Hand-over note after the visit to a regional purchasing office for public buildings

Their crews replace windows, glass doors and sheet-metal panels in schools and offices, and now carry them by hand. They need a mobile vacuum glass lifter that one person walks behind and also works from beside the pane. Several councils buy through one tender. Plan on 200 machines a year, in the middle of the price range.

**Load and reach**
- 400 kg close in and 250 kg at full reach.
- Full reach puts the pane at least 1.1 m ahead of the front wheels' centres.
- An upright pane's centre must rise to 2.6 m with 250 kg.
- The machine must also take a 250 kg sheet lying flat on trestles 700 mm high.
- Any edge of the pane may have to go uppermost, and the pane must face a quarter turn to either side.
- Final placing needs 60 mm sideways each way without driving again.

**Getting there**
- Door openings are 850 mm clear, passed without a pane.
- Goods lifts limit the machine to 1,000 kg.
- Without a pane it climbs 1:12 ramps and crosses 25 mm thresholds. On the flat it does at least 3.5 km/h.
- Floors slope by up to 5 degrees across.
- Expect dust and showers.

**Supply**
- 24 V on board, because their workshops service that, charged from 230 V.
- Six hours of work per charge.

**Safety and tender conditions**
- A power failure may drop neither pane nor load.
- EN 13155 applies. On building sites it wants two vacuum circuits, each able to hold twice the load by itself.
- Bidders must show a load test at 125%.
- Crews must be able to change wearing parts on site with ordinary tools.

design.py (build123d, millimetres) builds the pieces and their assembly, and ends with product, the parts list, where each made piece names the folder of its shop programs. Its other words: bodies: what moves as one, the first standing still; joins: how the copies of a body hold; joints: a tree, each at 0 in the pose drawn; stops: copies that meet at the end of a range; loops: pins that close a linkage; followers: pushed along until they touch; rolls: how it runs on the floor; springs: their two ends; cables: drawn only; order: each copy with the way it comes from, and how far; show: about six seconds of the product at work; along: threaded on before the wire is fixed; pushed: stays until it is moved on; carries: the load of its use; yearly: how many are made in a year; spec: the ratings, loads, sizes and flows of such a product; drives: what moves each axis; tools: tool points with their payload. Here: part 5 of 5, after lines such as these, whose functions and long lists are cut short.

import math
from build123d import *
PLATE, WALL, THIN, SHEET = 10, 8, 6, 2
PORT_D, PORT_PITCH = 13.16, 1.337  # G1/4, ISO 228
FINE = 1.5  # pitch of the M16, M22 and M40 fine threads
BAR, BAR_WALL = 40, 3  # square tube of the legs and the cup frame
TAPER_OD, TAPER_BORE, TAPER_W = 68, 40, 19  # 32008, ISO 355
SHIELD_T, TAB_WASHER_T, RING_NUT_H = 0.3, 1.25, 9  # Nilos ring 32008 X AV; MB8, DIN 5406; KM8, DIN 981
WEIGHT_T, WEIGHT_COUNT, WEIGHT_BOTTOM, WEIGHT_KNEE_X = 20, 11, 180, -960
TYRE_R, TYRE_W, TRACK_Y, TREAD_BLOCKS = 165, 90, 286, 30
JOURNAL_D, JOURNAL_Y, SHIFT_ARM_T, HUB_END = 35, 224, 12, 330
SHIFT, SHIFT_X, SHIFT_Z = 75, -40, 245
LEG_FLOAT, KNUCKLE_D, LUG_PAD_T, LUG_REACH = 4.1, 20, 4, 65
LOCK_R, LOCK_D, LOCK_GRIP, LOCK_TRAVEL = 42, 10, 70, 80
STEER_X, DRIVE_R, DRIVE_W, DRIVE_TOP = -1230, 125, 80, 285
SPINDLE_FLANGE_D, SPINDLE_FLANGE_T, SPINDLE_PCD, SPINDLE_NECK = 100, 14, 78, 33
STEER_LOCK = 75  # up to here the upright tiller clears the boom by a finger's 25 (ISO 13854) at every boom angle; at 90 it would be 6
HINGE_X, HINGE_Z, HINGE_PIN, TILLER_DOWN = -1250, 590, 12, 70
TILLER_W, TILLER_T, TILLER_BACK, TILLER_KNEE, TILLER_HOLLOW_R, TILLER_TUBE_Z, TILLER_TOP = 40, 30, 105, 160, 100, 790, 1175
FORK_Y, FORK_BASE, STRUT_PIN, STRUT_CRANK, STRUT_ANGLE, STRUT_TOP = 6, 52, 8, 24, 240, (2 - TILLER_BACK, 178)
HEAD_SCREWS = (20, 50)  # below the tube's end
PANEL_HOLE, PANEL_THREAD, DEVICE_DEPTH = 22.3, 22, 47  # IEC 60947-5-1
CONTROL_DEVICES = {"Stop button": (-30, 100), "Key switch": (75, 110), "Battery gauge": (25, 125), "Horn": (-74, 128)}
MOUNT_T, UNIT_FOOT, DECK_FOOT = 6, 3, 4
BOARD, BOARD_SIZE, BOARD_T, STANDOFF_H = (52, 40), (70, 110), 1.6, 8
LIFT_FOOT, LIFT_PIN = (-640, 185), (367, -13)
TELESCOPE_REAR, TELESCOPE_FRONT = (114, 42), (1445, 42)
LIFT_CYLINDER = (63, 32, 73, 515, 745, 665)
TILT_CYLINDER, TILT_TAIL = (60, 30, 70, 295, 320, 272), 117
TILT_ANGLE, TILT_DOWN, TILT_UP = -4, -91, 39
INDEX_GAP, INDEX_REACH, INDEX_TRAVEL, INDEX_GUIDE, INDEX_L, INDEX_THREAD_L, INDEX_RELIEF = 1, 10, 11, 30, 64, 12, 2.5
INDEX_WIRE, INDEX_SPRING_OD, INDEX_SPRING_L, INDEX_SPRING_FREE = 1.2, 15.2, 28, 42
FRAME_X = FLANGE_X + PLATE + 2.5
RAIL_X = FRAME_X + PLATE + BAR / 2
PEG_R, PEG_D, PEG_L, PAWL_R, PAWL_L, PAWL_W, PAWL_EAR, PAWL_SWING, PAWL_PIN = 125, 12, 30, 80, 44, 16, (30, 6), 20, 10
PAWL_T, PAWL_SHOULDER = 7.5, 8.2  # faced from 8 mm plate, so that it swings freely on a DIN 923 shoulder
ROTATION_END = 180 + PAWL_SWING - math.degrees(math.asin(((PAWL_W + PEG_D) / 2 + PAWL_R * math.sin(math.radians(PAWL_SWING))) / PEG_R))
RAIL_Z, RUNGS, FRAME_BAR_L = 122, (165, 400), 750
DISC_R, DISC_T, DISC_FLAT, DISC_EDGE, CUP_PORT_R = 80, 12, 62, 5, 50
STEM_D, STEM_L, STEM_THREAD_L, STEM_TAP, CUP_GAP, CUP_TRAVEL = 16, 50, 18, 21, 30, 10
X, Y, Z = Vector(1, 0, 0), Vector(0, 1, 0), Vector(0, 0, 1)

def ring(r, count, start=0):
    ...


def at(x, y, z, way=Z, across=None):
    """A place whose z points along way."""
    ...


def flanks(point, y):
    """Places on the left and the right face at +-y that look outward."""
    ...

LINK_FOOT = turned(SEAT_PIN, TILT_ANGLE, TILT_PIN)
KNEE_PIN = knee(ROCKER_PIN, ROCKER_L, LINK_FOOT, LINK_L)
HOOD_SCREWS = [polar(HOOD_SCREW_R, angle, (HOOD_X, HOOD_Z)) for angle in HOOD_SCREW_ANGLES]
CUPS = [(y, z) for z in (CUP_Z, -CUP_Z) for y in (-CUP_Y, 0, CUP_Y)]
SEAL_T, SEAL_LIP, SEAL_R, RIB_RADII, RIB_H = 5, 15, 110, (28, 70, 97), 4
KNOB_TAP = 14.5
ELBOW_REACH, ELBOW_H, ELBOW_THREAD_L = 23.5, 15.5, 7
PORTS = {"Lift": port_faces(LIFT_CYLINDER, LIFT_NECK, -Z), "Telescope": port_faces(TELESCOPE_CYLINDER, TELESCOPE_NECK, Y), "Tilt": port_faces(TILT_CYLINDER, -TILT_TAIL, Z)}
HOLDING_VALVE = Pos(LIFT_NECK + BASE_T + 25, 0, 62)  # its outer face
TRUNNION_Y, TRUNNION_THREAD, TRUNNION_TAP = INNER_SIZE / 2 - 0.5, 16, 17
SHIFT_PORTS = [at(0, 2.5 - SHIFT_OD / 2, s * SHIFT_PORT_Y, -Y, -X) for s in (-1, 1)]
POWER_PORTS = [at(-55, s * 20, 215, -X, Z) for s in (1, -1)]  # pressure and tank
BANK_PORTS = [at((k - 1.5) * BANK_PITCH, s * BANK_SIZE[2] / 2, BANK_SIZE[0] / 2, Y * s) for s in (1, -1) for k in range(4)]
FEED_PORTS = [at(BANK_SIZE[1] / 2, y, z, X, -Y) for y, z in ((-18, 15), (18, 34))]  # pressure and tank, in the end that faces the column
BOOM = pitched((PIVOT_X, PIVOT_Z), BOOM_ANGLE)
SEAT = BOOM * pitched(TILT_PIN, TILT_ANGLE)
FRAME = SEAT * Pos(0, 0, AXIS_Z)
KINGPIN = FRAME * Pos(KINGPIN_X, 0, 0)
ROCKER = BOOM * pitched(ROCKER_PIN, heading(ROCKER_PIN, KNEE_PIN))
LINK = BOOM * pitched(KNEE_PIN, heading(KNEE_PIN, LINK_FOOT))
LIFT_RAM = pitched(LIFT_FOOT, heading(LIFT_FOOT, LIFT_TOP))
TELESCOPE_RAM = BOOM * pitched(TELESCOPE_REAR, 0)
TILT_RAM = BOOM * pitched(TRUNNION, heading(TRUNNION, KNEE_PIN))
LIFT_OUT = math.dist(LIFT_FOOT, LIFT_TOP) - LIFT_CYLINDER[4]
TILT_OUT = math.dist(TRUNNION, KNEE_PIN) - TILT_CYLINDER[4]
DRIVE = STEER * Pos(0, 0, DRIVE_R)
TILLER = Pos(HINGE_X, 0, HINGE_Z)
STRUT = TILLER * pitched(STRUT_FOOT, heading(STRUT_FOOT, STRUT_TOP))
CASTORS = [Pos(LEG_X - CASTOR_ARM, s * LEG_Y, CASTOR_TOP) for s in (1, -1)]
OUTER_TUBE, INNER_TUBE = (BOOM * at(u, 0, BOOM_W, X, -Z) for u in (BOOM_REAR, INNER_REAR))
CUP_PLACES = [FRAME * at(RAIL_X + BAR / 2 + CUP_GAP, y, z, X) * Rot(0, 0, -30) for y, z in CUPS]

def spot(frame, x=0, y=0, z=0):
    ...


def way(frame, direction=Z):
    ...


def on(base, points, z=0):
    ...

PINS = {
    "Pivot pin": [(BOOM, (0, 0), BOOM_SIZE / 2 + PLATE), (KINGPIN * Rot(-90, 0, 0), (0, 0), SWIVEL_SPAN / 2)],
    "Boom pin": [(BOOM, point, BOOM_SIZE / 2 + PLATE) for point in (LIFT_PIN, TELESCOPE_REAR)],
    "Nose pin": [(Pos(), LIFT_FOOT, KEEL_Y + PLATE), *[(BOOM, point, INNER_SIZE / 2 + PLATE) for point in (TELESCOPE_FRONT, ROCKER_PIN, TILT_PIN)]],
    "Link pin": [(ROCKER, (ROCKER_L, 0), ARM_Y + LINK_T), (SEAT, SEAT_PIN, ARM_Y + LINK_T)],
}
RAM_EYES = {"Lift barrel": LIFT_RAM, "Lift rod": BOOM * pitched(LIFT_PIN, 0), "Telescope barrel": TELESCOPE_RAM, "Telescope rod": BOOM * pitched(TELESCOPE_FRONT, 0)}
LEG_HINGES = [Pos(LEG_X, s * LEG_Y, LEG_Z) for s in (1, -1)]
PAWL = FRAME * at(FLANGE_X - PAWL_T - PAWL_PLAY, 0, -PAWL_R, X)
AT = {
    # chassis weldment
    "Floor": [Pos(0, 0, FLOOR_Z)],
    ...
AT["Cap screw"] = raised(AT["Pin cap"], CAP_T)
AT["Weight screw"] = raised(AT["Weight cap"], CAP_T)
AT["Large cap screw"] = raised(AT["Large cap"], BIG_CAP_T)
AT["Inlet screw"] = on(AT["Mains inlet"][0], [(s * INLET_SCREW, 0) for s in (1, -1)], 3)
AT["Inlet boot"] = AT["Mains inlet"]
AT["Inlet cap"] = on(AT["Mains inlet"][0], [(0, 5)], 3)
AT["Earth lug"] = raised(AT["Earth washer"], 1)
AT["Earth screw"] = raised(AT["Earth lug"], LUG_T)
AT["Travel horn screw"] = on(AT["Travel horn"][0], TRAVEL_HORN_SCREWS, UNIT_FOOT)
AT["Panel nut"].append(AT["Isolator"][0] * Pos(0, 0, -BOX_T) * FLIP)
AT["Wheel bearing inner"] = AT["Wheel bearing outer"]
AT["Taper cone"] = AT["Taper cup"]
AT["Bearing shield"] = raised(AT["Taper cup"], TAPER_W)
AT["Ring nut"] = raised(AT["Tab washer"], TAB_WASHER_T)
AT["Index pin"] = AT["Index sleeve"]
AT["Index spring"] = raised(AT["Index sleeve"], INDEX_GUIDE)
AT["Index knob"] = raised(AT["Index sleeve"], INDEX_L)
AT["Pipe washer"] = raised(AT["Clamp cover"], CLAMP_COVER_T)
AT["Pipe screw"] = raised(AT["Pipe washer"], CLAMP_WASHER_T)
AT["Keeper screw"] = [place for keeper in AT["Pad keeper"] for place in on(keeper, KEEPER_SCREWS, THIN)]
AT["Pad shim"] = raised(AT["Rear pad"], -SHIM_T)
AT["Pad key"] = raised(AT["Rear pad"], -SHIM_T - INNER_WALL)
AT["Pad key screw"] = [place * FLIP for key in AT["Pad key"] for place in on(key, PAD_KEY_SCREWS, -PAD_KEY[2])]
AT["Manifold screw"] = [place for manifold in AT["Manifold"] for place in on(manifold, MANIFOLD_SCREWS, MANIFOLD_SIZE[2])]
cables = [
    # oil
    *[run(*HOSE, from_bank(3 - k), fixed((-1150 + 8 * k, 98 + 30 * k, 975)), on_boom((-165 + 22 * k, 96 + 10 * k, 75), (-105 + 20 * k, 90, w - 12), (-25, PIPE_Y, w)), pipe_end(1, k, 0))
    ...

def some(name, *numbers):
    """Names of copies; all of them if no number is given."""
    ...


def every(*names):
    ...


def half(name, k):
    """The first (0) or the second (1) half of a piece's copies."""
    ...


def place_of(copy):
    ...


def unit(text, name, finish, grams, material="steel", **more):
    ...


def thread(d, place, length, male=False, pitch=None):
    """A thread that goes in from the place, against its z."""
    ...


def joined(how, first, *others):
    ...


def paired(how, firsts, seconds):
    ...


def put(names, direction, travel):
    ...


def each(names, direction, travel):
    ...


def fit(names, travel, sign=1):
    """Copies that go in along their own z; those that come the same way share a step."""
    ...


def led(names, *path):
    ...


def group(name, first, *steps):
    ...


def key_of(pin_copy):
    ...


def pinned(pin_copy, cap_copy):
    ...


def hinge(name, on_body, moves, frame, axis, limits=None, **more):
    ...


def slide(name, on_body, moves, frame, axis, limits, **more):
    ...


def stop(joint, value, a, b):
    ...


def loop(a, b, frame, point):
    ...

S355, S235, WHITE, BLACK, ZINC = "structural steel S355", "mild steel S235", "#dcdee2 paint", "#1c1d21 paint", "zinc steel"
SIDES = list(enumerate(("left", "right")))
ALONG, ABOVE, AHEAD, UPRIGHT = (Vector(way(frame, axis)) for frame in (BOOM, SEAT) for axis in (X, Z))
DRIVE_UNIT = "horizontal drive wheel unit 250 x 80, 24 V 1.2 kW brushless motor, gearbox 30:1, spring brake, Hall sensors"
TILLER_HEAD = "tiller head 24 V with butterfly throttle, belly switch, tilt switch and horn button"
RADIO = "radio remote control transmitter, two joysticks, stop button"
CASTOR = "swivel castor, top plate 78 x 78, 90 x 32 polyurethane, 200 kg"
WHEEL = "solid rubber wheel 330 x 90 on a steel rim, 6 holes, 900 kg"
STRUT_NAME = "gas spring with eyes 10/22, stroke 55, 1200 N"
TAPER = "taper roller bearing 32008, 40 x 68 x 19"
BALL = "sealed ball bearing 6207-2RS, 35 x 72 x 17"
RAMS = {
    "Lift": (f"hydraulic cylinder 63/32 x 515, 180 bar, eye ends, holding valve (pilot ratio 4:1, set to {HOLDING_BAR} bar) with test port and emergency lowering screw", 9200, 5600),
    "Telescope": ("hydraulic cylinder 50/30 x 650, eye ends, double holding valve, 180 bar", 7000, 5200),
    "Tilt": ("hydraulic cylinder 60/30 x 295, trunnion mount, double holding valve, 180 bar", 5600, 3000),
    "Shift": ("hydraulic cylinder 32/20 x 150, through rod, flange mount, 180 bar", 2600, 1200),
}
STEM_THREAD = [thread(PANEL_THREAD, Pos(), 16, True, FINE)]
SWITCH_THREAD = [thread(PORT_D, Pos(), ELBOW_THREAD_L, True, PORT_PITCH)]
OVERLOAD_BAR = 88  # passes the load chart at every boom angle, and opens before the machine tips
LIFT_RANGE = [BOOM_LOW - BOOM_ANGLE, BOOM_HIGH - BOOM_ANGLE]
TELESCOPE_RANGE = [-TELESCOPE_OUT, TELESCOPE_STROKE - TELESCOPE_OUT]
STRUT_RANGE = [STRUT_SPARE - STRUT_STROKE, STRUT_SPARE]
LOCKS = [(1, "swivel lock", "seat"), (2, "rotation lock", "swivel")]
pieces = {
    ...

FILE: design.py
    **unit("flanged composite bush 40 x 44 x 26", "Large bush", "bronze", 65),
    **unit("flanged composite bush 25 x 28 x 21.5", "Head bush", "bronze", 25),
    **unit("wrapped composite bush 50 x 55 x 40", "Axle bush", "bronze", 125),
    **unit(TAPER, "Taper cup", "ground steel", 89, "bearing steel 100Cr6"),
    **unit(TAPER, "Taper cone", "ground steel", 181, "bearing steel 100Cr6"),
    **unit(BALL, "Wheel bearing outer", "ground steel", 170, "bearing steel 100Cr6"),
    **unit(BALL, "Wheel bearing inner", "ground steel", 120, "bearing steel 100Cr6"),
    **unit("Nilos sealing ring 32008 X AV", "Bearing shield", ZINC, 7),
    **unit("tab washer MB8, DIN 5406", "Tab washer", ZINC, 12),
    **unit("slotted nut KM8, M40 x 1.5", "Ring nut", "blackened steel", 85, threads=[thread(TAPER_BORE, Pos(0, 0, RING_NUT_H), RING_NUT_H, pitch=FINE)]),
    # The trunnions come with the tilt cylinder.
    **unit("screw-in trunnion 22 x 11, M16 x 1.5, 12.9, zinc flake coated, with locking patch", "Trunnion", ZINC, 125, threads=[thread(TRUNNION_THREAD, Pos(0, 0, -PLATE - 1), TRUNNION_TAP - 1, True, FINE)]),
    **unit("shoulder screw ISO 7379 16 x 50, M12, with locking patch", "Cup stem", ZINC, 125, threads=[thread(12, Pos(0, 0, -STEM_L), STEM_THREAD_L, True)]),
    **unit("shoulder screw DIN 923 M8, shoulder 10 x 8, hexagon socket, with locking patch", "Pawl screw", ZINC, 15, threads=[thread(8, Pos(0, 0, -PAWL_SHOULDER), 11, True)]),
    **unit(f"detent pin 10 x {LOCK_GRIP} with ring", "Lock pin", ZINC, 66),
    **unit("ribbed tube plug 40 x 40", "Leg plug", "#dcdee2 plastic", 10, "HDPE"),
    **unit("ribbed tube plug 40 x 40", "Bar plug", "#dcdee2 plastic", 10, "HDPE"),
    **unit("ball knob DIN 319, 32, M8 brass insert, with locking patch", "Index knob", "black plastic", 30, "bakelite", threads=[thread(8, at(0, 0, 0, -Z), KNOB_TAP)]),
    **{name: piece for ram, (text, tube, rod) in RAMS.items() for name, piece in {**unit(text, f"{ram} barrel", BLACK, tube), **unit(text, f"{ram} rod", "chrome", rod)}.items()},
    **unit(STRUT_NAME, "Strut barrel", BLACK, 170),
    **unit(STRUT_NAME, "Strut rod", "blackened steel", 80),
    **unit(WHEEL, "Front rim", BLACK, 2300),
    **unit(WHEEL, "Front tyre", "black rubber", 6200, "rubber NR"),
    **unit(CASTOR, "Castor plate", ZINC, 250),
    **unit(CASTOR, "Castor fork", ZINC, 330),
    **unit(CASTOR, "Castor wheel", "#e8861c plastic", 260, "polyurethane"),
    **unit(DRIVE_UNIT, "Drive housing", BLACK, 17000, threads=[thread(8, place, 16) for place in on(Pos(), ring(SPINDLE_PCD / 2, 6), DRIVE_TOP - DRIVE_R)]),
    **unit(DRIVE_UNIT, "Drive motor", "#8a93a0 paint", 4500),
    **unit(DRIVE_UNIT, "Terminal boot", "#a0203c rubber", 10, "rubber EPDM"),
    **unit(DRIVE_UNIT, "Drive terminal", "brass", 8, "brass"),
    **unit(DRIVE_UNIT, "Drive end cap", "aluminium", 250, "aluminium"),
    **unit(DRIVE_UNIT, "Drive rim", "#3a3834 paint", 6000),
    **unit(DRIVE_UNIT, "Drive tyre", "#45474d rubber", 1700, "polyurethane"),
    **unit(TILLER_HEAD, "Tiller head", "#2c2e33 plastic", 1500, "PA6-GF30", threads=[thread(6, at(TILLER_W / 2 - BAR_WALL, 0, -down, X), 14) for down in HEAD_SCREWS]),
    **unit(TILLER_HEAD, "Throttle", "#d9a420 plastic", 180, "PA6-GF30"),
    **unit(TILLER_HEAD, "Belly switch", "#a0203c plastic", 120, "PA6-GF30"),
    **unit(RADIO, "Remote case", "#d9a420 plastic", 900, "PA6-GF30"),
    **unit(RADIO, "Remote sticks", "black plastic", 250, "PA6-GF30"),
    **unit(RADIO, "Remote stop", "#c0182c plastic", 30, "PA6-GF30"),
    **unit(RADIO, "Remote guard", "stainless steel", 60),
    **unit("sealed lead-acid battery 12 V 100 Ah, 330 x 172 x 220, M8 terminals", "Battery", "#26282c plastic", 30000, "ABS"),
    **unit("self-adhesive cellular EPDM pad 40 x 20 x 5", "Battery packing", "black rubber", 0.6, "foam"),
    **unit("hydraulic power unit 24 V 1.2 kW, gear pump 4 l/min, relief 160 bar, 3 l tank, start relay", "Power unit", "#3a3d42 paint", 16000,
           threads=[thread(PORT_D, place, 12, pitch=PORT_PITCH) for place in POWER_PORTS]),
    **unit("potted battery charger 230 V to 24 V 20 A, IP65, with output fuse and interlock contact", "Charger", "aluminium", 2200, "aluminium"),
    **unit("IEC appliance inlet C14, 10 A, with fuse, screwed, 6.3 mm tabs", "Mains inlet", "black plastic", 20, "PA6-GF30 V0"),
    **unit("insulating boot for a fused IEC inlet", "Inlet boot", "black rubber", 9, "TPE"),
    **unit("splash cap for an IEC C14 inlet, with tether", "Inlet cap", "black rubber", 2, "rubber EPDM"),
    **unit("battery isolator switch 24 V 150 A, 22 mm panel mount", "Isolator", "#26282c plastic", 130, "PA6-GF30 V0", threads=STEM_THREAD),
    **unit("covered fuse holder with 150 A main fuse and 15 A control fuse", "Fuse holder", "black plastic", 220, "PA6-GF30 V0"),
    **unit("diaphragm vacuum pump 24 V 60 W, 35 l/min, -85 kPa, with check valve, water trap and filter", "Vacuum pump", "aluminium", 1400, "aluminium"),
    **unit("traction controller 24 V 90 A, 150 A for 10 s, for three-phase brushless motors, with brake and horn outputs and inhibit input", "Traction controller", "aluminium", 1100, "aluminium"),
    **unit("electronic horn for industrial trucks, 24 V 0.3 A, 105 dB, two-hole flange", "Travel horn", "black plastic", 70, "ABS"),
    **unit("main contactor 24 V 150 A", "Contactor", "black plastic", 480, "PA6-GF30 V0"),
    **unit("radio remote receiver 24 V with eight proportional valve outputs, two programmable limit inputs and antenna socket", "Radio receiver", "#d9a420 plastic", 420, "PA6-GF30"),
    **unit("puck antenna 433 MHz, 22 mm panel mount, with coaxial lead", "Antenna", "black plastic", 60, "ASA", threads=STEM_THREAD),
    **unit("digital vacuum switch 24 V, PNP output, on from -70 kPa", "Vacuum switch", "grey plastic", 70, "PBT-GF30"),
    **unit("vacuum switch G1/4, 24 V, opens at -80 kPa and closes at -75", "Tank switch", "brass", 70, "brass", threads=SWITCH_THREAD),
    **unit(f"hydraulic pressure switch G1/4, 24 V, damped, opens at {OVERLOAD_BAR} bar", "Overload switch", ZINC, 90, threads=SWITCH_THREAD),
    **unit("proportional valve bank, four sections 4/3, 24 V 20 W coils with override pins, ports P, T, A and B G1/4", "Valve bank", "#4a4c50 paint", 5800,
           threads=[thread(PORT_D, place, 12, pitch=PORT_PITCH) for place in BANK_PORTS + FEED_PORTS]),
    **unit("swaged hose end G1/4 for 6 mm hydraulic hose", "Hose end", "#b8a878 paint", 90, threads=[thread(PORT_D, Pos(), 10, True, PORT_PITCH)]),
    **unit("swaged banjo end with G1/4 hollow bolt for 6 mm hydraulic hose", "Banjo", "#b8a878 paint", 85, threads=[thread(PORT_D, Pos(), 9, True, PORT_PITCH)]),
    **{name: piece for elbow in ("Tank elbow", "Cup elbow") for name, piece in
       unit("push-in elbow G1/4 for 8 mm tube", elbow, "black plastic", 22, "brass", threads=[thread(PORT_D, Pos(), ELBOW_THREAD_L, True, PORT_PITCH)]).items()},
    **unit("cutting ring union 10L, ISO 8434-1, with swaged end for 6 mm hydraulic hose", "Pipe union", "#b8a878 paint", 60),
    **unit("cutting ring union 10L, ISO 8434-1, with nut for 8 mm plastic tube", "Tube union", ZINC, 55),
    **unit("push-in manifold, end inlet and three side outlets for 8 mm tube", "Manifold", "aluminium", 115, "aluminium"),
    **unit("half of a twin pipe clamp DIN 3015-3, group 1, for 10 mm pipe", "Pipe clamp", "aluminium", 30, "aluminium"),
    **unit("cover plate DIN 3015-3, group 1", "Clamp cover", ZINC, 23),
    **unit("hexagon standoff M3 x 8, male and female", "Standoff", "brass", 2, "brass", threads=[thread(3, Pos(), MOUNT_T - 1, True), thread(3, Pos(0, 0, STANDOFF_H), 6)]),
    **unit("emergency stop button 22 mm, twist release, 2 NC, 24 V 6 A", "Stop button", "#c0182c plastic", 60, "PA6", threads=STEM_THREAD),
    **unit("key switch 22 mm, 24 V 16 A", "Key switch", "chrome", 55, threads=STEM_THREAD),
    **unit("battery gauge 22 mm, 24 V", "Battery gauge", "grey plastic", 25, "PC", threads=STEM_THREAD),
    **unit("buzzer with red lamp 22 mm, 6 to 30 V, 0.5 W", "Horn", "grey plastic", 25, "PC", threads=STEM_THREAD),
    **unit("3/2 lever valve for vacuum, 22 mm panel mount, pull-to-unlock lever, with signal contact", "Lever valve", "black plastic", 110, "aluminium", threads=STEM_THREAD),
    **unit("vacuum gauge 50 mm, -1 to 0 bar, 22 mm panel mount", "Vacuum gauge", "stainless steel", 90, threads=STEM_THREAD),
    **unit("panel nut M22 x 1.5", "Panel nut", ZINC, 10, threads=[thread(PANEL_THREAD, Pos(0, 0, 6), 6, pitch=FINE)]),
}
for ram, ports in PORTS.items():
    pieces[f"{ram} barrel"]["threads"] = [thread(PORT_D, port, 11, pitch=PORT_PITCH) for port in ports]
pieces["Lift barrel"]["threads"].append(thread(PORT_D, HOLDING_VALVE, 11, pitch=PORT_PITCH))
pieces["Shift barrel"]["threads"] = [thread(PORT_D, port, 10, pitch=PORT_PITCH) for port in SHIFT_PORTS]
pieces["Tilt barrel"]["threads"] += [thread(TRUNNION_THREAD, place, TRUNNION_TAP, pitch=FINE) for place in flanks((0, 0), TRUNNION_Y)]
pieces["Shift rod"]["threads"] = [thread(8, at(0, 0, s * JOURNAL_Y, Z * s), 20) for s in (1, -1)]

BOOM_WELDMENT = every("Outer boom", "End lug", "Pivot plate", "Lift plate", "Collar strap", "Collar side", "Collar saddle")
CUP_NUMBERS = range(1, len(CUPS) + 1)
CUP_BARS = ["Cross bar-2", "Middle arm-1", "Cross bar-1", "Cross bar-2", "Middle arm-2", "Cross bar-1"]
DRIVE_PARTS = every("Drive housing", "Drive motor", "Drive end cap", "Terminal boot", "Drive terminal")
PIN_PLATES = ["Pivot plate-2", "Upper swivel plate-1", "Lift plate-2", "Pivot plate-2", "Keel-2", *["Nose plate-2"] * 3, "Rocker arm-2", "Seat cheek-2"]
BUSHED_EYES = [f"{name}-1" for name in RAM_EYES for _ in SIDES] + ["Tilt rod-1"]

bodies = {
    "chassis": ["Floor-1"],
    "axle": every("Axle", "Shift arm", "Axle spacer", "Bearing sleeve", "Shift rod", "Rod screw", "Wheel bearing inner") + half("Large cap", 1) + half("Large cap screw", 1),
    **{f"{hand} wheel": [c for name in ("Wheel hub", "Wheel bearing outer", "Front rim", "Front tyre", "Wheel bolt") for c in half(name, k)] for k, hand in SIDES},
    **{f"{hand} knuckle": half("Leg knuckle", k) for k, hand in SIDES},
    **{f"{hand} leg": [c for name in ("Leg", "Leg plug", "Castor pad", "Castor plate", "Castor screw") for c in half(name, k)] for k, hand in SIDES},
    **{f"{hand} lock pin": half("Lock pin", k) for k, hand in SIDES},
    **{f"{hand} castor fork": half("Castor fork", k) for k, hand in SIDES},
    **{f"{hand} castor wheel": half("Castor wheel", k) for k, hand in SIDES},
    "steering": DRIVE_PARTS + every("Steering spindle", "Drive screw", "Tiller hub", "Steering sector", "Cross pin", "Tiller fork", "Hinge pin")
    + half("Taper cone", 0) + half("Bearing shield", 0) + ["Tab washer-1", "Ring nut-1", "Strut pin-1"],
    "drive wheel": every("Drive rim", "Drive tyre"),
    "tiller": every("Tiller plate", "Tiller tube", "Tiller head", "Throttle", "Belly switch", "Head screw", "Strut spacer", "Tiller grommet") + ["Strut pin-2"],
    "strut rod": ["Strut rod-1"],
    "strut barrel": ["Strut barrel-1"],
    "boom": BOOM_WELDMENT + every("Boom end", "End screw", "Pipe clamp", "Clamp cover", "Pipe washer", "Pipe screw", "Boom pipe", "Pipe union", "Tube union", "Front pad", "Pad keeper", "Keeper screw", "Boom pin")
    + ["Pivot pin-1", "Large cap-1", "Large cap screw-1"] + some("Pin cap", 1, 2) + some("Cap screw", 1, 2),
    **{f"{ram.lower()} {part}": [f"{ram} {part}-1"] for ram in ("Lift", "Telescope", "Tilt") for part in ("barrel", "rod")},
    "inner boom": every("Inner boom", "Nose end", "Nose plate", "Rear pad", "Pad shim", "Pad key", "Pad key screw", "Trunnion bush") + some("Nose pin", 2, 3, 4) + some("Pin cap", 4, 5, 6) + some("Cap screw", 4, 5, 6),
    "rocker": every("Rocker arm") + ["Head boss-1", "Link pin-1", "Pin cap-7", "Cap screw-7"] + half("Head bush", 0),
    "links": every("Curved link", "Link tie", "Link bush"),
    "seat": every("Seat cheek", "Seat face", "Upper swivel plate", "Lower swivel plate") + half("Head bush", 1)
    + ["Head boss-2", "Link pin-2", "Pin cap-8", "Cap screw-8", "Pivot pin-2", "Large cap-2", "Large cap screw-2", "Index sleeve-1", "Index spring-1"],
    "swivel": every("Index disc", "Swivel flange", "Rotation spindle", "Pawl screw") + half("Large bush", 1) + half("Taper cone", 1) + half("Bearing shield", 1)
    + ["Pivot boss-2", "Tab washer-2", "Ring nut-2", "Index sleeve-2", "Index spring-2"],
    "pawl": ["Stop pawl-1"],
    **{lock: [f"Index pin-{k}", f"Index knob-{k}"] for k, lock, _ in LOCKS},
    "frame": every("Frame hub", "Hub screw", "Frame plate", "Frame rail", "Frame rung", "Rail end", "Frame sleeve", "Clamp pad", "Clamp screw", "Cross bar", "Middle arm", "Arm gusset", "Bar plug",
                   "Stop peg", "Stem guide", "Stem bush", "Cup spring", "Manifold", "Manifold screw") + half("Taper cup", 1),
    **{f"cup {k}": [f"{name}-{k}" for name in ("Cup disc", "Cup seal", "Cup stem", "Cup elbow")] for k in CUP_NUMBERS},
}
bodies["tilt barrel"] += every("Trunnion")
bodies["lift barrel"] += every("Overload switch")
for bush, ram in zip(some("Eye bush"), BUSHED_EYES):
    bodies[ram[:-2].lower()].append(bush)
for pin_copy in every(*PINS):
    next((body for body in bodies.values() if pin_copy in body), bodies["chassis"]).append(key_of(pin_copy))
for k, ram in enumerate(PORTS):
    bodies[f"{ram.lower()} barrel"] += some("Banjo", 2 * k + 1, 2 * k + 2)

joins = [
    # MAG fillet welds
    *joined("weld", "Floor-1", *every("Left rail", "Right rail", "Keel", "Bulkhead", "Front wall", "Cheek", "Leg stop", "Leg web", "Battery chock")),
    *[join for keel in some("Keel") for join in joined("weld", keel, "Bulkhead-1", "Front wall-1", "Axle tube-1")],
    *[join for horn in some("Horn plate") for join in joined("weld", horn, "Front wall-1", "Axle tube-1")],
    *[join for cheek in some("Cheek") for join in joined("weld", cheek, "Bulkhead-1", "Column wrap-1", "Tail top-1", "Tail bottom-1", "Tail end-1", "Tail belly-1", "Pivot boss-1")],
    *joined("weld", "Steering tube-1", "Tail top-1", "Tail bottom-1"),
    *joined("weld", "Front wall-1", "Left rail-1", "Right rail-1"),
    *joined("weld", "Bulkhead-1", *some("Panel stay")),
    *paired("weld", some("Leg lug"), every("Left rail", "Right rail")),
    *paired("weld", some("Leg lug") * 3, every("Lug pad", "Leg stop", "Leg web")),
    *paired("weld", some("Cheek") * 2, some("Weight stud")),
    *paired("weld", some("Leg"), some("Castor pad")),
    *joined("weld", "Tiller hub-1", "Steering sector-1", *some("Tiller fork")),
    *joined("weld", "Tiller tube-1", *some("Tiller plate")),
    *joined("weld", "Valve box-1", "Valve top-1", "Box bottom-1", *half("Box lip", 0)),
    *joined("weld", "Control box-1", "Control top-1", "Box bottom-2", *half("Box lip", 1)),
    *joined("weld", "Hood crown-1", *some("Hood shoulder")),
    *paired("weld", some("Hood shoulder"), some("Hood skirt")),
    *paired("weld", some("Tank shell"), some("Tank foot")),
    *paired("weld", some("Tank shell"), some("Tank lid")),
    *joined("weld", *BOOM_WELDMENT),
    *joined("weld", "Inner boom-1", *every("Nose end", "Nose plate")),
    *joined("weld", "Nose end-1", *some("Nose plate")),
    *joined("weld", "Link tie-1", *some("Curved link")),
    *joined("weld", "Head boss-1", *some("Rocker arm")),
    *joined("weld", "Head boss-2", *some("Seat cheek")),
    *joined("weld", "Seat face-1", *every("Seat cheek", "Upper swivel plate", "Lower swivel plate")),
    *joined("weld", "Pivot boss-2", *some("Index disc")),
    *joined("weld", "Swivel flange-1", "Rotation spindle-1", *some("Index disc")),
    *[join for rail in some("Frame rail") for join in joined("weld", rail, "Frame plate-1", *some("Frame rung"))],
    *paired("weld", some("Frame rail", 1, 2, 1, 2), some("Rail end")),
    *paired("weld", every("Rail end", "Clamp pad"), some("Frame sleeve") * 2),
    *paired("weld", some("Index sleeve"), ["Upper swivel plate-1", "Swivel flange-1"]),
    *paired("weld", some("Frame rail"), some("Middle arm")),
    *paired("weld", some("Middle arm", 1, 1, 2, 2), some("Arm gusset")),
    *paired("weld", some("Frame rail", 1, 1, 2, 2), some("Arm gusset")),
    *joined("weld", "Frame plate-1", "Stop peg-1"),
    *paired("weld", some("Stem guide"), CUP_BARS),
    # bushes, bearing rings, dowels and plugs
    *paired("press", some("Spring pin") * 2, every(*PINS) + PIN_PLATES),
    *paired("press", some("Eye bush"), BUSHED_EYES),
    *paired("press", some("Stem bush"), [guide for guide in some("Stem guide") for _ in SIDES]),
    *joined("press", "Mains inlet-1", "Inlet boot-1", "Inlet cap-1"),
    *paired("press", some("Large bush"), some("Pivot boss", 1, 1, 2, 2)),
    *paired("press", some("Head bush"), some("Head boss", 1, 1, 2, 2)),
    *paired("press", some("Link bush"), some("Curved link") * 2),
    *paired("press", some("Trunnion bush"), some("Nose plate")),
    *joined("press", "Axle tube-1", *some("Axle bush")),
    *paired("press", some("Wheel bearing outer"), some("Wheel hub", 1, 1, 2, 2)),
    *paired("press", some("Taper cup"), ["Steering tube-1"] * 2 + ["Frame hub-1"] * 2),
    *joined("press", "Cross pin-1", "Tiller hub-1", "Steering spindle-1"),
    *[join for fork in some("Tiller fork") for join in joined("press", fork, "Hinge pin-1", "Strut pin-1")],
    *joined("press", "Strut pin-2", *some("Tiller plate")),
    *paired("press", some("Clinch nut"), every("Left panel", "Right panel") * len(HOOD_SCREWS)),
    *paired("press", every("Hose grommet", "Cable grommet", "Front grommet", "Tail grommet", "Box grommet", "Tiller grommet"),
            ["Bulkhead-1"] * 2 + every("Front wall", "Tail top", "Tail bottom", "Box bottom", "Tiller tube")),  # the grommets' lips snap over the edges
    *paired("press", some("Leg plug"), some("Leg")),
    *paired("press", some("Bar plug"), CUP_BARS),
    *[join for k, clamp in enumerate(some("Pipe clamp")) for join in joined("clamp", clamp, *half("Boom pipe", k % 2))],
    *paired("crimp", every("Pipe union", "Tube union"), some("Boom pipe", 1, 2, 1, 2, 3, 4, 3, 4)),  # a nut drives a cutting ring into the pipe
    *paired("overmould", some("Cup seal"), some("Cup disc")),
    *joined("glue", "Box door-2", "Rating plate-1"),
    *joined("glue", "Floor-1", *some("Battery mat")),
    *paired("glue", some("Battery packing"), [holder for k in (1, 2) for holder in ("Front wall-1", f"Battery chock-{k}", f"Keel-{k}", "Battery strap-1")]),
    *joined("rests", "Remote case-1", *some("Weight plate", 9, 13, 17)),
]

joints = [
    slide("shift", "chassis", "axle", Pos(0, 0, TYRE_R), Y, [-SHIFT, SHIFT]),
    *[hinge(f"{hand} wheel", "axle", f"{hand} wheel", Pos(0, (1 - 2 * k) * TRACK_Y, TYRE_R), Y) for k, hand in SIDES],
    *[slide(f"{hand} lock pin", "chassis", f"{hand} lock pin", AT["Lock pin"][k], Z, [0, LOCK_TRAVEL], loose=True) for k, hand in SIDES],
    *[hinge(f"{hand} leg", "chassis", f"{hand} knuckle", LEG_HINGES[k], Z * (2 * k - 1), [0, 90], after={f"{hand} lock pin": LOCK_TRAVEL}) for k, hand in SIDES],
    *[hinge(f"{hand} leg float", f"{hand} knuckle", f"{hand} leg", LEG_HINGES[k], Y, [0, LEG_FLOAT], holds_by="load") for k, hand in SIDES],
    *[hinge(f"{hand} castor", f"{hand} leg", f"{hand} castor fork", CASTORS[k], Z) for k, hand in SIDES],
    *[hinge(f"{hand} castor wheel", f"{hand} castor fork", f"{hand} castor wheel", AT["Castor wheel"][k], Z) for k, hand in SIDES],
    hinge("steering", "chassis", "steering", DRIVE, Z, [-STEER_LOCK, STEER_LOCK]),
    hinge("drive", "steering", "drive wheel", DRIVE, Y),
    hinge("tiller", "steering", "tiller", TILLER, -Y, [0, TILLER_DOWN], holds_by=["Strut barrel-1", "Strut rod-1"]),  # the gas spring lifts it to its stop
    hinge("strut swing", "steering", "strut rod", STRUT, -Y),
    slide("strut stroke", "strut rod", "strut barrel", STRUT, X, STRUT_RANGE),
    hinge("lift", "chassis", "boom", BOOM, -Y, LIFT_RANGE),
    hinge("lift cylinder swing", "chassis", "lift barrel", LIFT_RAM, -Y),
    slide("lift stroke", "lift barrel", "lift rod", LIFT_RAM, X, [-LIFT_OUT, LIFT_CYLINDER[3] - LIFT_OUT]),
    slide("telescope", "boom", "inner boom", INNER_TUBE, Z, TELESCOPE_RANGE),
    hinge("telescope cylinder swing", "boom", "telescope barrel", TELESCOPE_RAM, -Y),
    slide("telescope stroke", "telescope barrel", "telescope rod", TELESCOPE_RAM, X, TELESCOPE_RANGE),
    hinge("tilt", "inner boom", "seat", SEAT, -Y, [TILT_DOWN, TILT_UP]),
    hinge("rocker", "inner boom", "rocker", ROCKER, -Y),
    hinge("link", "rocker", "links", LINK, -Y),
    hinge("tilt cylinder swing", "inner boom", "tilt barrel", TILT_RAM, -Y),
    slide("tilt stroke", "tilt barrel", "tilt rod", TILT_RAM, X, [-TILT_OUT, TILT_CYLINDER[3] - TILT_OUT]),
    *[slide(lock, body, lock, AT["Index sleeve"][k - 1], Z, [0, INDEX_TRAVEL]) for k, lock, body in LOCKS],
    hinge("swivel", "seat", "swivel", KINGPIN, Z, [-90, 90], after={"swivel lock": INDEX_TRAVEL}, holds_by=["Index pin-1", "Index disc-1"]),
    hinge("pawl", "swivel", "pawl", PAWL, Z, [-PAWL_SWING, PAWL_SWING]),
    hinge("rotation", "swivel", "frame", FRAME * Pos(FRAME_X, 0, 0), X, [-ROTATION_END, ROTATION_END], after={"rotation lock": INDEX_TRAVEL}, holds_by=["Index pin-2", "Frame plate-1"]),
    # A cup can also turn on its stem, as far as its tube lets it
    *[slide(f"cup {k}", "frame", f"cup {k}", CUP_PLACES[k - 1], -Z, [0, CUP_TRAVEL]) for k in CUP_NUMBERS],
]

stops = [
    *[stop("shift", value, "Shift rod-1", "Shift barrel-1") for value in (-SHIFT, SHIFT)],
    *[stop("telescope", value, "Telescope rod-1", "Telescope barrel-1") for value in TELESCOPE_RANGE],
    *[stop("steering", value, "Steering sector-1", "Stop screw-1") for value in (-STEER_LOCK, STEER_LOCK)],
    *[stop("tiller", value, "Tiller plate-1", "Strut pin-1") for value in (0, TILLER_DOWN)],
    *[stop("swivel", value, "Index disc-1", "Seat face-1") for value in (-90, 90)],
    *[stop("pawl", value, "Stop pawl-1", "Index disc-2") for value in (-PAWL_SWING, PAWL_SWING)],
    *[stop("rotation", value, "Stop pawl-1", "Index disc-2") for value in (-ROTATION_END, ROTATION_END)],
    *[stop(f"{hand} leg float", LEG_FLOAT, f"Leg-{k + 1}", f"Leg lug-{k + 1}") for k, hand in SIDES],
    *[stop(f"{hand} leg", 0, f"Castor pad-{k + 1}", "Floor-1") for k, hand in SIDES],
    *[stop(f"{hand} leg", 90, f"Leg-{k + 1}", f"Leg stop-{k + 1}") for k, hand in SIDES],
    *[stop(lock, value, f"{name}-{k}", f"Index sleeve-{k}") for k, lock, _ in LOCKS for value, name in ((0, "Index knob"), (INDEX_TRAVEL, "Index pin"))],
    *[stop(f"cup {k}", 0, f"Cup stem-{k}", f"Stem guide-{k}") for k in CUP_NUMBERS],
    *[stop(f"cup {k}", CUP_TRAVEL, f"Cup disc-{k}", f"Stem guide-{k}") for k in CUP_NUMBERS],
]


def sideways(names, travel):
    """A left and a right copy, each from its own side."""
    return put(names[0], Y, travel) + put(names[1], -Y, travel)


def cylinder(ram, direction, travel, *more):
    """A cylinder goes in with its bushes on, and then gets its hose ends."""
    k = list(PORTS).index(ram)
    bushes = [bush for bush, eye_copy in zip(some("Eye bush"), BUSHED_EYES) if eye_copy.startswith(ram)]
    unit_steps = group(f"{ram} cylinder", every(f"{ram} barrel", f"{ram} rod"), fit([*bushes, *more], 30))
    return unit_steps + put(f"@{ram} cylinder", direction, travel) + fit(some("Banjo", 2 * k + 1, 2 * k + 2), 20)


def cheek(k, hand):
    """The studs are welded in before the column is closed."""
    return group(f"{hand} cheek", half("Cheek", k), fit(some("Weight stud")[k::2], 30)) + put(f"@{hand} cheek", Y * (1 - 2 * k), 100)


def spring_lock(k, *path):
    return group(f"lock {k}", f"Index pin-{k}", fit([f"Index spring-{k}"], 50)) + led(f"@lock {k}", *path) + fit([f"Index knob-{k}"], 14)


def bearing(number):
    return [f"Wheel bearing outer-{number}", f"Wheel bearing inner-{number}"]


def guides(*numbers):
    """Stem guides go into their bar."""
    return put(some("Stem guide", *numbers), AHEAD, 50)


order = [
    # chassis weldment
    {"put": ["Floor-1"]},
    # Steering head, column and keel frame are each welded and bored by themselves, while they still go on the mill's table.
    *group("steering head", "Tail bottom-1", put("Steering tube-1", Z, 200), put("Tail top-1", Z, 60)),
    *group("column", "@steering head", cheek(1, "right"), put("Tail end-1", -X, 50), put("Tail belly-1", Y, 120),
           put("Column wrap-1", Y, 120), cheek(0, "left"), put("Pivot boss-1", Y, 130)),
    *put("@column", Z, 100),
    *put("Bulkhead-1", X + Z * 0.5, 100),
    *group("keel frame", "Axle tube-1", sideways(some("Keel"), 120), sideways(some("Horn plate"), 40)),
    *put("@keel frame", X + Z, 200),
    *put("Front wall-1", Z, 300),
    *sideways(every("Left rail", "Right rail"), 100),
    *put(some("Panel stay"), X, 60),
    *put(some("Battery chock"), Z, 200),
    *sideways(some("Leg stop"), 60),
    *put(some("Leg web"), X, 60),
    *[step for k, hand in SIDES for step in group(f"{hand} lug", half("Leg lug", k), put(half("Lug pad", k), -Z, 20)) + put(f"@{hand} lug", Y * (1 - 2 * k), 120)],
    *fit(every("Hose grommet", "Cable grommet", "Front grommet", "Tail grommet"), 20),
    *fit(every("Mains inlet", "Earth washer"), 40),
    *fit(["Earth lug-1"], 20),
    *fit(every("Inlet screw", "Earth screw"), 20),
    *fit(["Travel horn-1"], 40),
    *fit(some("Travel horn screw"), 20),
    *fit(["Inlet boot-1"], 40, -1),
    *fit(["Inlet cap-1"], 20),
    *fit(half("Large bush", 0), 40),
    *fit(some("Axle bush"), 50),
    *fit(half("Taper cup", 0), 50),
    # front axle, wheels and legs
    *put(every("Shift barrel", "Shift rod"), -Y, 400),
    *fit(some("Shift screw") + some("Banjo", 7, 8), 30),
    *put("Axle-1", Y, 700),
    *sideways(some("Shift arm"), 120),
    *fit(every("Axle spacer", "Rod screw"), 120),
    *[step for k, hand in SIDES for step in [
        *group(f"{hand} hub", f"Wheel hub-{k + 1}", put(bearing(2 * k + 1), Y * (2 * k - 1), 30), fit(half("Bearing sleeve", k), 90), put(bearing(2 * k + 2), Y * (1 - 2 * k), 30)),
        *put(f"@{hand} hub", Y * (1 - 2 * k), 120),
        *put(half("Front rim", k) + half("Front tyre", k), Y * (1 - 2 * k), 150),
        *group(f"{hand} leg", f"Leg-{k + 1}", put(half("Castor pad", k), -Z, 30), fit(half("Leg plug", k), 30), put(half("Leg knuckle", k), Y, 50),
               put(half("Castor plate", k) + half("Castor fork", k) + half("Castor wheel", k), -Z, 50), *[led(screw, -Z * 15, Y * math.copysign(40, place_of(screw).position.Y - CASTORS[k].position.Y)) for screw in half("Castor screw", k)]),
        *put(f"@{hand} leg", -X + Y * (0.3 - 0.6 * k), 150)]],
    *fit(some("Large cap", 3, 4), 20),
    *fit(half("Large cap screw", 1) + some("Wheel bolt"), 35),
    *fit(some("Leg bolt") + some("Lock pin"), 100),
    *fit(some("Leg nut"), 30),
    *put("Nose cover-1", X + Z, 150),
    *fit(some("Cover screw"), 20),
    # drive, steering and tiller
    *group("drive", DRIVE_PARTS + every("Drive rim", "Drive tyre"), put("Steering spindle-1", Z, 50), fit(some("Drive screw"), 40), each(["Bearing shield-1", "Taper cone-1"], Z, 250)),
    *put("@drive", -Z, 260),
    *each(["Taper cone-2", "Bearing shield-2", "Tab washer-1", "Ring nut-1"], Z, 80),
    *fit(["Stop screw-1"], 20),
    *group("tiller", "Tiller tube-1", sideways(some("Tiller plate"), 30), put("Tiller grommet-1", -Z, 100), put(every("Strut barrel", "Strut rod"), -Z, 250), put(some("Strut spacer"), -X, 50), put("Strut pin-2", Y, 60),
           put(every("Tiller head", "Throttle", "Belly switch"), Z, 80), fit(some("Head screw"), 20)),
    # The tiller is pinned to its foot on the bench press, with slotted packings behind both forks, so that no bearing takes the force.
    *group("tiller foot", "Tiller hub-1", put("Steering sector-1", -Z, 30), put(some("Tiller fork"), Z, 30), put("@tiller", Z - X * 0.3, 80), put(["Hinge pin-1", "Strut pin-1"], Y, 60)),
    *put("@tiller foot", Z, 60),
    *put("Cross pin-1", Y, 80),
    # under the hood
    *cylinder("Lift", Z, 120, "Overload switch-1"),
    *pinned("Nose pin-1", "Pin cap-3"),
    *[step for k in (0, 1) for step in [
        *group(f"tank {k + 1}", half("Tank shell", k), put(half("Tank foot", k), -Z, 30), put(half("Tank lid", k), Z, 30), fit(half("Tank elbow", k) + half("Tank switch", k), 20)),
        *put(f"@tank {k + 1}", Z, 550)]],
    *fit(some("Deck screw")[8:], 20),
    *put(every("Power unit", "Charger", "Fuse holder", "Vacuum pump"), Z, 450),
    *fit(some("Deck screw")[:8] + some("Power unit screw"), 20),
    *fit(some("Banjo", 11, 12), 20),
    *put(some("Battery mat"), Z, 350),
    *fit(some("Battery packing", 1, 2, 3, 5, 6, 7), 20),
    *put(some("Battery"), Z, 350),
    *fit(some("Tie rod"), 30),
    *group("strap", "Battery strap-1", fit(some("Battery packing", 4, 8), 20)),
    *put("@strap", Z, 60),
    *fit(some("Tie nut"), 40),
    # weights and boxes
    *[step for k in range(WEIGHT_COUNT) for step in sideways(some("Weight plate", 2 * k + 1, 2 * k + 2), 250)],
    *fit(some("Weight cap"), 20),
    *fit(some("Weight screw"), 60),
    *group("left box", "Valve box-1", put("Valve top-1", Z, 30), put("Box bottom-1", -Z, 30), put(half("Box lip", 0), Y, 20), put("Valve mount-1", Y, 200), put(every("Radio receiver", "Vacuum switch"), Y, 200),
           fit(half("Unit screw", 1), 200)),
    *group("right box", "Control box-1", put("Control top-1", Z, 30), put("Box bottom-2", -Z, 30), put(half("Box lip", 1), -Y, 20), put("Control mount-1", -Y, 200), put(every("Traction controller", "Contactor", "Standoff"), -Y, 200),
           put("Vacuum board-1", -Y, 200), fit(half("Unit screw", 0) + some("Board screw"), 200)),
    *sideways(["@left box", "@right box"], 100),
    *fit(some("Box bolt"), 200),
    *fit(some("Box grommet"), 20),
    *put(every("Lever valve", "Vacuum gauge", "Antenna", *CONTROL_DEVICES), Z, 60),
    *led(some("Panel nut")[:4], -Z * 50, -Y * 200),
    *led(some("Panel nut")[4:9], -Z * 50, Y * 200),
    *fit(["Isolator-1"], 60),

    *led("Panel nut-10", -X * 50, -Y * 200),
    *put("Valve bank-1", -X, 70),
    *fit(some("Bank screw"), 60),
    *led(some("Bank nut"), X * 60, Y * 200),
    *fit(some("Hose end") + some("Banjo", 9, 10), 20),
    *fit(some("Box door"), 30),
    *fit(every("Door screw", "Rating plate"), 20),
    # booms
    *group("outer boom", "Outer boom-1", put(some("End lug"), -ALONG, 30), sideways(some("Pivot plate"), 30), sideways(some("Lift plate"), 30), put("Collar strap-1", ABOVE, 30),
           put("Collar strap-2", -ABOVE, 30), sideways(some("Collar side"), 30), put("Collar saddle-1", ABOVE, 30)),
    *put("@outer boom", ABOVE, 250),
    *pinned("Pivot pin-1", "Large cap-1"),
    *pinned("Boom pin-1", "Pin cap-1"),
    *cylinder("Telescope", ALONG, 900),
    *pinned("Boom pin-2", "Pin cap-2"),
    *group("inner boom", "Inner boom-1", fit(["Nose end-1"], 30), sideways(some("Nose plate"), 30), fit(every("Trunnion bush", "Pad shim"), 20), fit(some("Rear pad"), 20),
           *[led(key, Vector(way(place_of(key))) * -12, ALONG * -150) for key in some("Pad key")],
           *[led(screw, Vector(way(place_of(screw))) * 15, ALONG * -200) for screw in some("Pad key screw")]),
    *put("@inner boom", ALONG, 600),
    *[step for pad in some("Front pad") for step in led(pad, ALONG * 90, Vector(way(place_of(pad))) * 12, Y * (-150 if way(place_of(pad))[1] < 0 else 150))],
    *sideways(some("Pad keeper"), 100),
    *fit(some("Keeper screw"), 20),
    *put("Boom end-1", -ALONG, 30),
    *fit(some("End screw"), 30),
    *pinned("Nose pin-2", "Pin cap-4"),
    *fit(half("Pipe clamp", 0), 30),
    # The unions are made up on the bench.
    *[step for k, name in enumerate(("Pipe union", "Tube union")) for n in (1, 2) for step in [
        *group(f"pipe {2 * k + n}", f"Boom pipe-{2 * k + n}", fit(some(name, n, n + 2), 20)),
        *put(f"@pipe {2 * k + n}", Y * (1 - 2 * k), 40)]],
    *fit(half("Pipe clamp", 1), 30, -1),
    *[step for name in ("Clamp cover", "Pipe washer", "Pipe screw") for step in fit(some(name), 50)],
    # head
    *cylinder("Tilt", ABOVE, 120),
    *fit(some("Trunnion"), 40),
    *group("rocker", "Head boss-1", sideways(some("Rocker arm"), 40), fit(half("Head bush", 0), 30)),
    *put("@rocker", ALONG, 300),
    *pinned("Nose pin-3", "Pin cap-5"),
    *group("seat", "Head boss-2", sideways(some("Seat cheek"), 40), put("Seat face-1", AHEAD, 30), put(every("Upper swivel plate", "Lower swivel plate"), AHEAD, 30), fit(["Index sleeve-1"], 30), fit(half("Head bush", 1), 30)),
    *put("@seat", AHEAD, 120),
    *pinned("Nose pin-4", "Pin cap-6"),
    *group("links", "Link tie-1", sideways(some("Curved link"), 30), fit(some("Link bush"), 20)),
    *put("@links", ABOVE, 250),
    *pinned("Link pin-1", "Pin cap-7"),
    *pinned("Link pin-2", "Pin cap-8"),
    *group("swivel", "Swivel flange-1", put("Rotation spindle-1", AHEAD, 30), put(some("Index disc"), -AHEAD, 30), put("Pivot boss-2", UPRIGHT, 130), put("Index sleeve-2", AHEAD, 80), fit(half("Large bush", 1), 40),
           put("Stop pawl-1", -UPRIGHT, 40), fit(["Pawl screw-1"], 25), each(["Bearing shield-3", "Taper cone-3"], AHEAD, 80)),
    *put("@swivel", AHEAD, 170),
    *pinned("Pivot pin-2", "Large cap-2"),
    *spring_lock(1, -UPRIGHT * 89, Y * 120),
    # cup frame
    *group("frame", "Frame rail-1", put(some("Frame rung"), -UPRIGHT, 30), put("Frame rail-2", -UPRIGHT, 30), group("plate", "Frame plate-1", put("Stop peg-1", -AHEAD, 20)), put("@plate", -AHEAD, 30), fit(some("Rail end"), 30),
           put(half("Frame sleeve", 0), Y, 30), put(half("Frame sleeve", 1), -Y, 30), fit(every("Clamp pad", "Middle arm"), 30), put(some("Arm gusset"), AHEAD, 40), guides(2, 5),
           group("frame hub", "Frame hub-1", fit(half("Taper cup", 1), 30)), put("@frame hub", AHEAD, 60), fit(some("Hub screw"), 30),
           *[group(f"bar {k}", f"Cross bar-{k}", guides(*cups)) + put(f"@bar {k}", UPRIGHT, FRAME_BAR_L) for k, cups in ((1, (3, 6)), (2, (1, 4)))],
           fit(some("Clamp screw"), 60), fit(every("Bar plug", "Stem bush"), 20), fit(some("Manifold"), 20), fit(some("Manifold screw"), 40)),
    *put("@frame", AHEAD, 100),
    *each(["Taper cone-4", "Bearing shield-4", "Tab washer-2", "Ring nut-2"], AHEAD, 60),
    *spring_lock(2, AHEAD * 160),
    *fit(some("Cup stem"), 80),
    *put(some("Cup spring"), AHEAD, 50),
    *[step for k in CUP_NUMBERS for step in group(f"cup {k}", f"Cup disc-{k}", fit([f"Cup seal-{k}"], 30), fit([f"Cup elbow-{k}"], 20)) + put(f"@cup {k}", AHEAD, 50)],
    # hood
    *[step for k, hand in SIDES for step in group(f"{hand} panel", f"{hand.capitalize()} panel-1", fit(some("Clinch nut")[k::2], 20)) + led(f"@{hand} panel", Y * (3 - 6 * k), Z * 500)],
    *fit(some("Panel screw"), 20),
    *group("hood", "Hood crown-1", sideways(some("Hood shoulder"), 30), sideways(some("Hood skirt"), 30)),
    *led("@hood", Z * 120 + X * 30, Z * 140, X * 870),
    *fit(some("Hood screw"), 20),
    *put(every("Remote case", "Remote sticks", "Remote stop", "Remote guard"), Z, 60),
]

product = {
    "name": "Mobile vacuum glass lifter",
    "yearly": 200,
    "pieces": pieces,
    "bodies": bodies,
    "joins": joins,
    "joints": joints,
    "stops": stops,
    "followers": [{"joint": "pawl", "between": ["Stop pawl-1", "Stop peg-1"], "pushed": True}],
    "loops": [
        loop("lift rod", "boom", BOOM, LIFT_PIN),
        loop("telescope rod", "inner boom", BOOM, TELESCOPE_FRONT),
        loop("links", "seat", BOOM, LINK_FOOT),
        loop("tilt rod", "rocker", BOOM, KNEE_PIN),
        loop("strut barrel", "tiller", TILLER, STRUT_TOP),
    ],
    "springs": [{"copy": f"Cup spring-{k}", "from": ["frame", spot(CUP_PLACES[k - 1], z=-CUP_GAP)], "to": [f"cup {k}", spot(CUP_PLACES[k - 1])]} for k in CUP_NUMBERS]
    + [{"copy": f"Index spring-{k}", "from": [lock, spot(AT["Index spring"][k - 1])], "to": [body, spot(AT["Index spring"][k - 1], z=INDEX_SPRING_L)]} for k, lock, body in LOCKS],
    "rolls": {"along": [1, 0, 0], "driven_by": "drive",
              "wheels": [["drive", "Drive tyre-1"], *[[f"{hand} wheel", f"Front tyre-{k + 1}"] for k, hand in SIDES], *[[f"{hand} castor wheel", f"Castor wheel-{k + 1}"] for k, hand in SIDES]]},
    # The cylinders are rated at 150 bar and peak at the relief valve's 160; their holding valves are the brakes.
    # Leverage changes with the pose: tilt has its least value, lift the least that it has up to 40 degrees
    "drives": [
        {"joint": "drive", "by": ["Drive housing-1", "Drive rim-1"], "rated": 135, "peak": 300, "speed": 510, "brake": True},
        {"joint": "shift", "by": ["Shift barrel-1", "Shift rod-1"], "rated": 7300, "peak": 7800, "speed": 15, "brake": False},
        {"joint": "lift", "by": ["Lift barrel-1", "Lift rod-1"], "rated": 14400, "peak": 15300, "speed": 3.6, "brake": True},
        {"joint": "telescope", "by": ["Telescope barrel-1", "Telescope rod-1"], "rated": 18800, "peak": 20100, "speed": 34, "brake": True},
        {"joint": "tilt", "by": ["Tilt barrel-1", "Tilt rod-1"], "rated": 2160, "peak": 2300, "speed": 8, "brake": True},
    ],
    "tools": [{"on": "Frame hub-1", "at": spot(FRAME, RAIL_X + BAR / 2 + CUP_GAP + DISC_T + SEAL_LIP), "payload_kg": 400}],
    "cables": cables,
    "order": order,
    "show": [
        {"move": {"lift": -25, "telescope": -400, "tilt": 4, "tiller": 35}, "seconds": 1.2},
        {"move": {"roll": 400, "shift": 50}, "seconds": 1},
        {"move": {"lift": -48, "telescope": 150, "tilt": -63, "shift": 0}, "seconds": 1.4},
        {"move": {"lift": 15, "telescope": 100, "tilt": -36, "rotation lock": INDEX_TRAVEL}, "seconds": 1.5},
        {"move": {"rotation": 90, "steering": 35, "swivel lock": INDEX_TRAVEL}, "seconds": 1},
        {"move": {"swivel": 45, "steering": 0}, "seconds": 0.8},
    ],
    "carries": [{"on": every("Cup disc"), "newtons": 3924}],
    "spec": {
        "grams": 850000, "volts": 24, "run_hours": 6,
        "flows": [{"of": "air", "bar": -0.8, "in": spot(CUP_PLACES[0], CUP_PORT_R, 0, DISC_T + SEAL_T - 1), "out": spot(AT["Cup elbow"][0], 20, 0, ELBOW_H), "bore": 5},
                  {"of": "air", "bar": -0.8, "in": spot(AT["Tank elbow"][1], 20, 0, ELBOW_H), "out": spot(AT["Tank elbow"][0], 20, 0, ELBOW_H), "bore": 5}],
    },
}
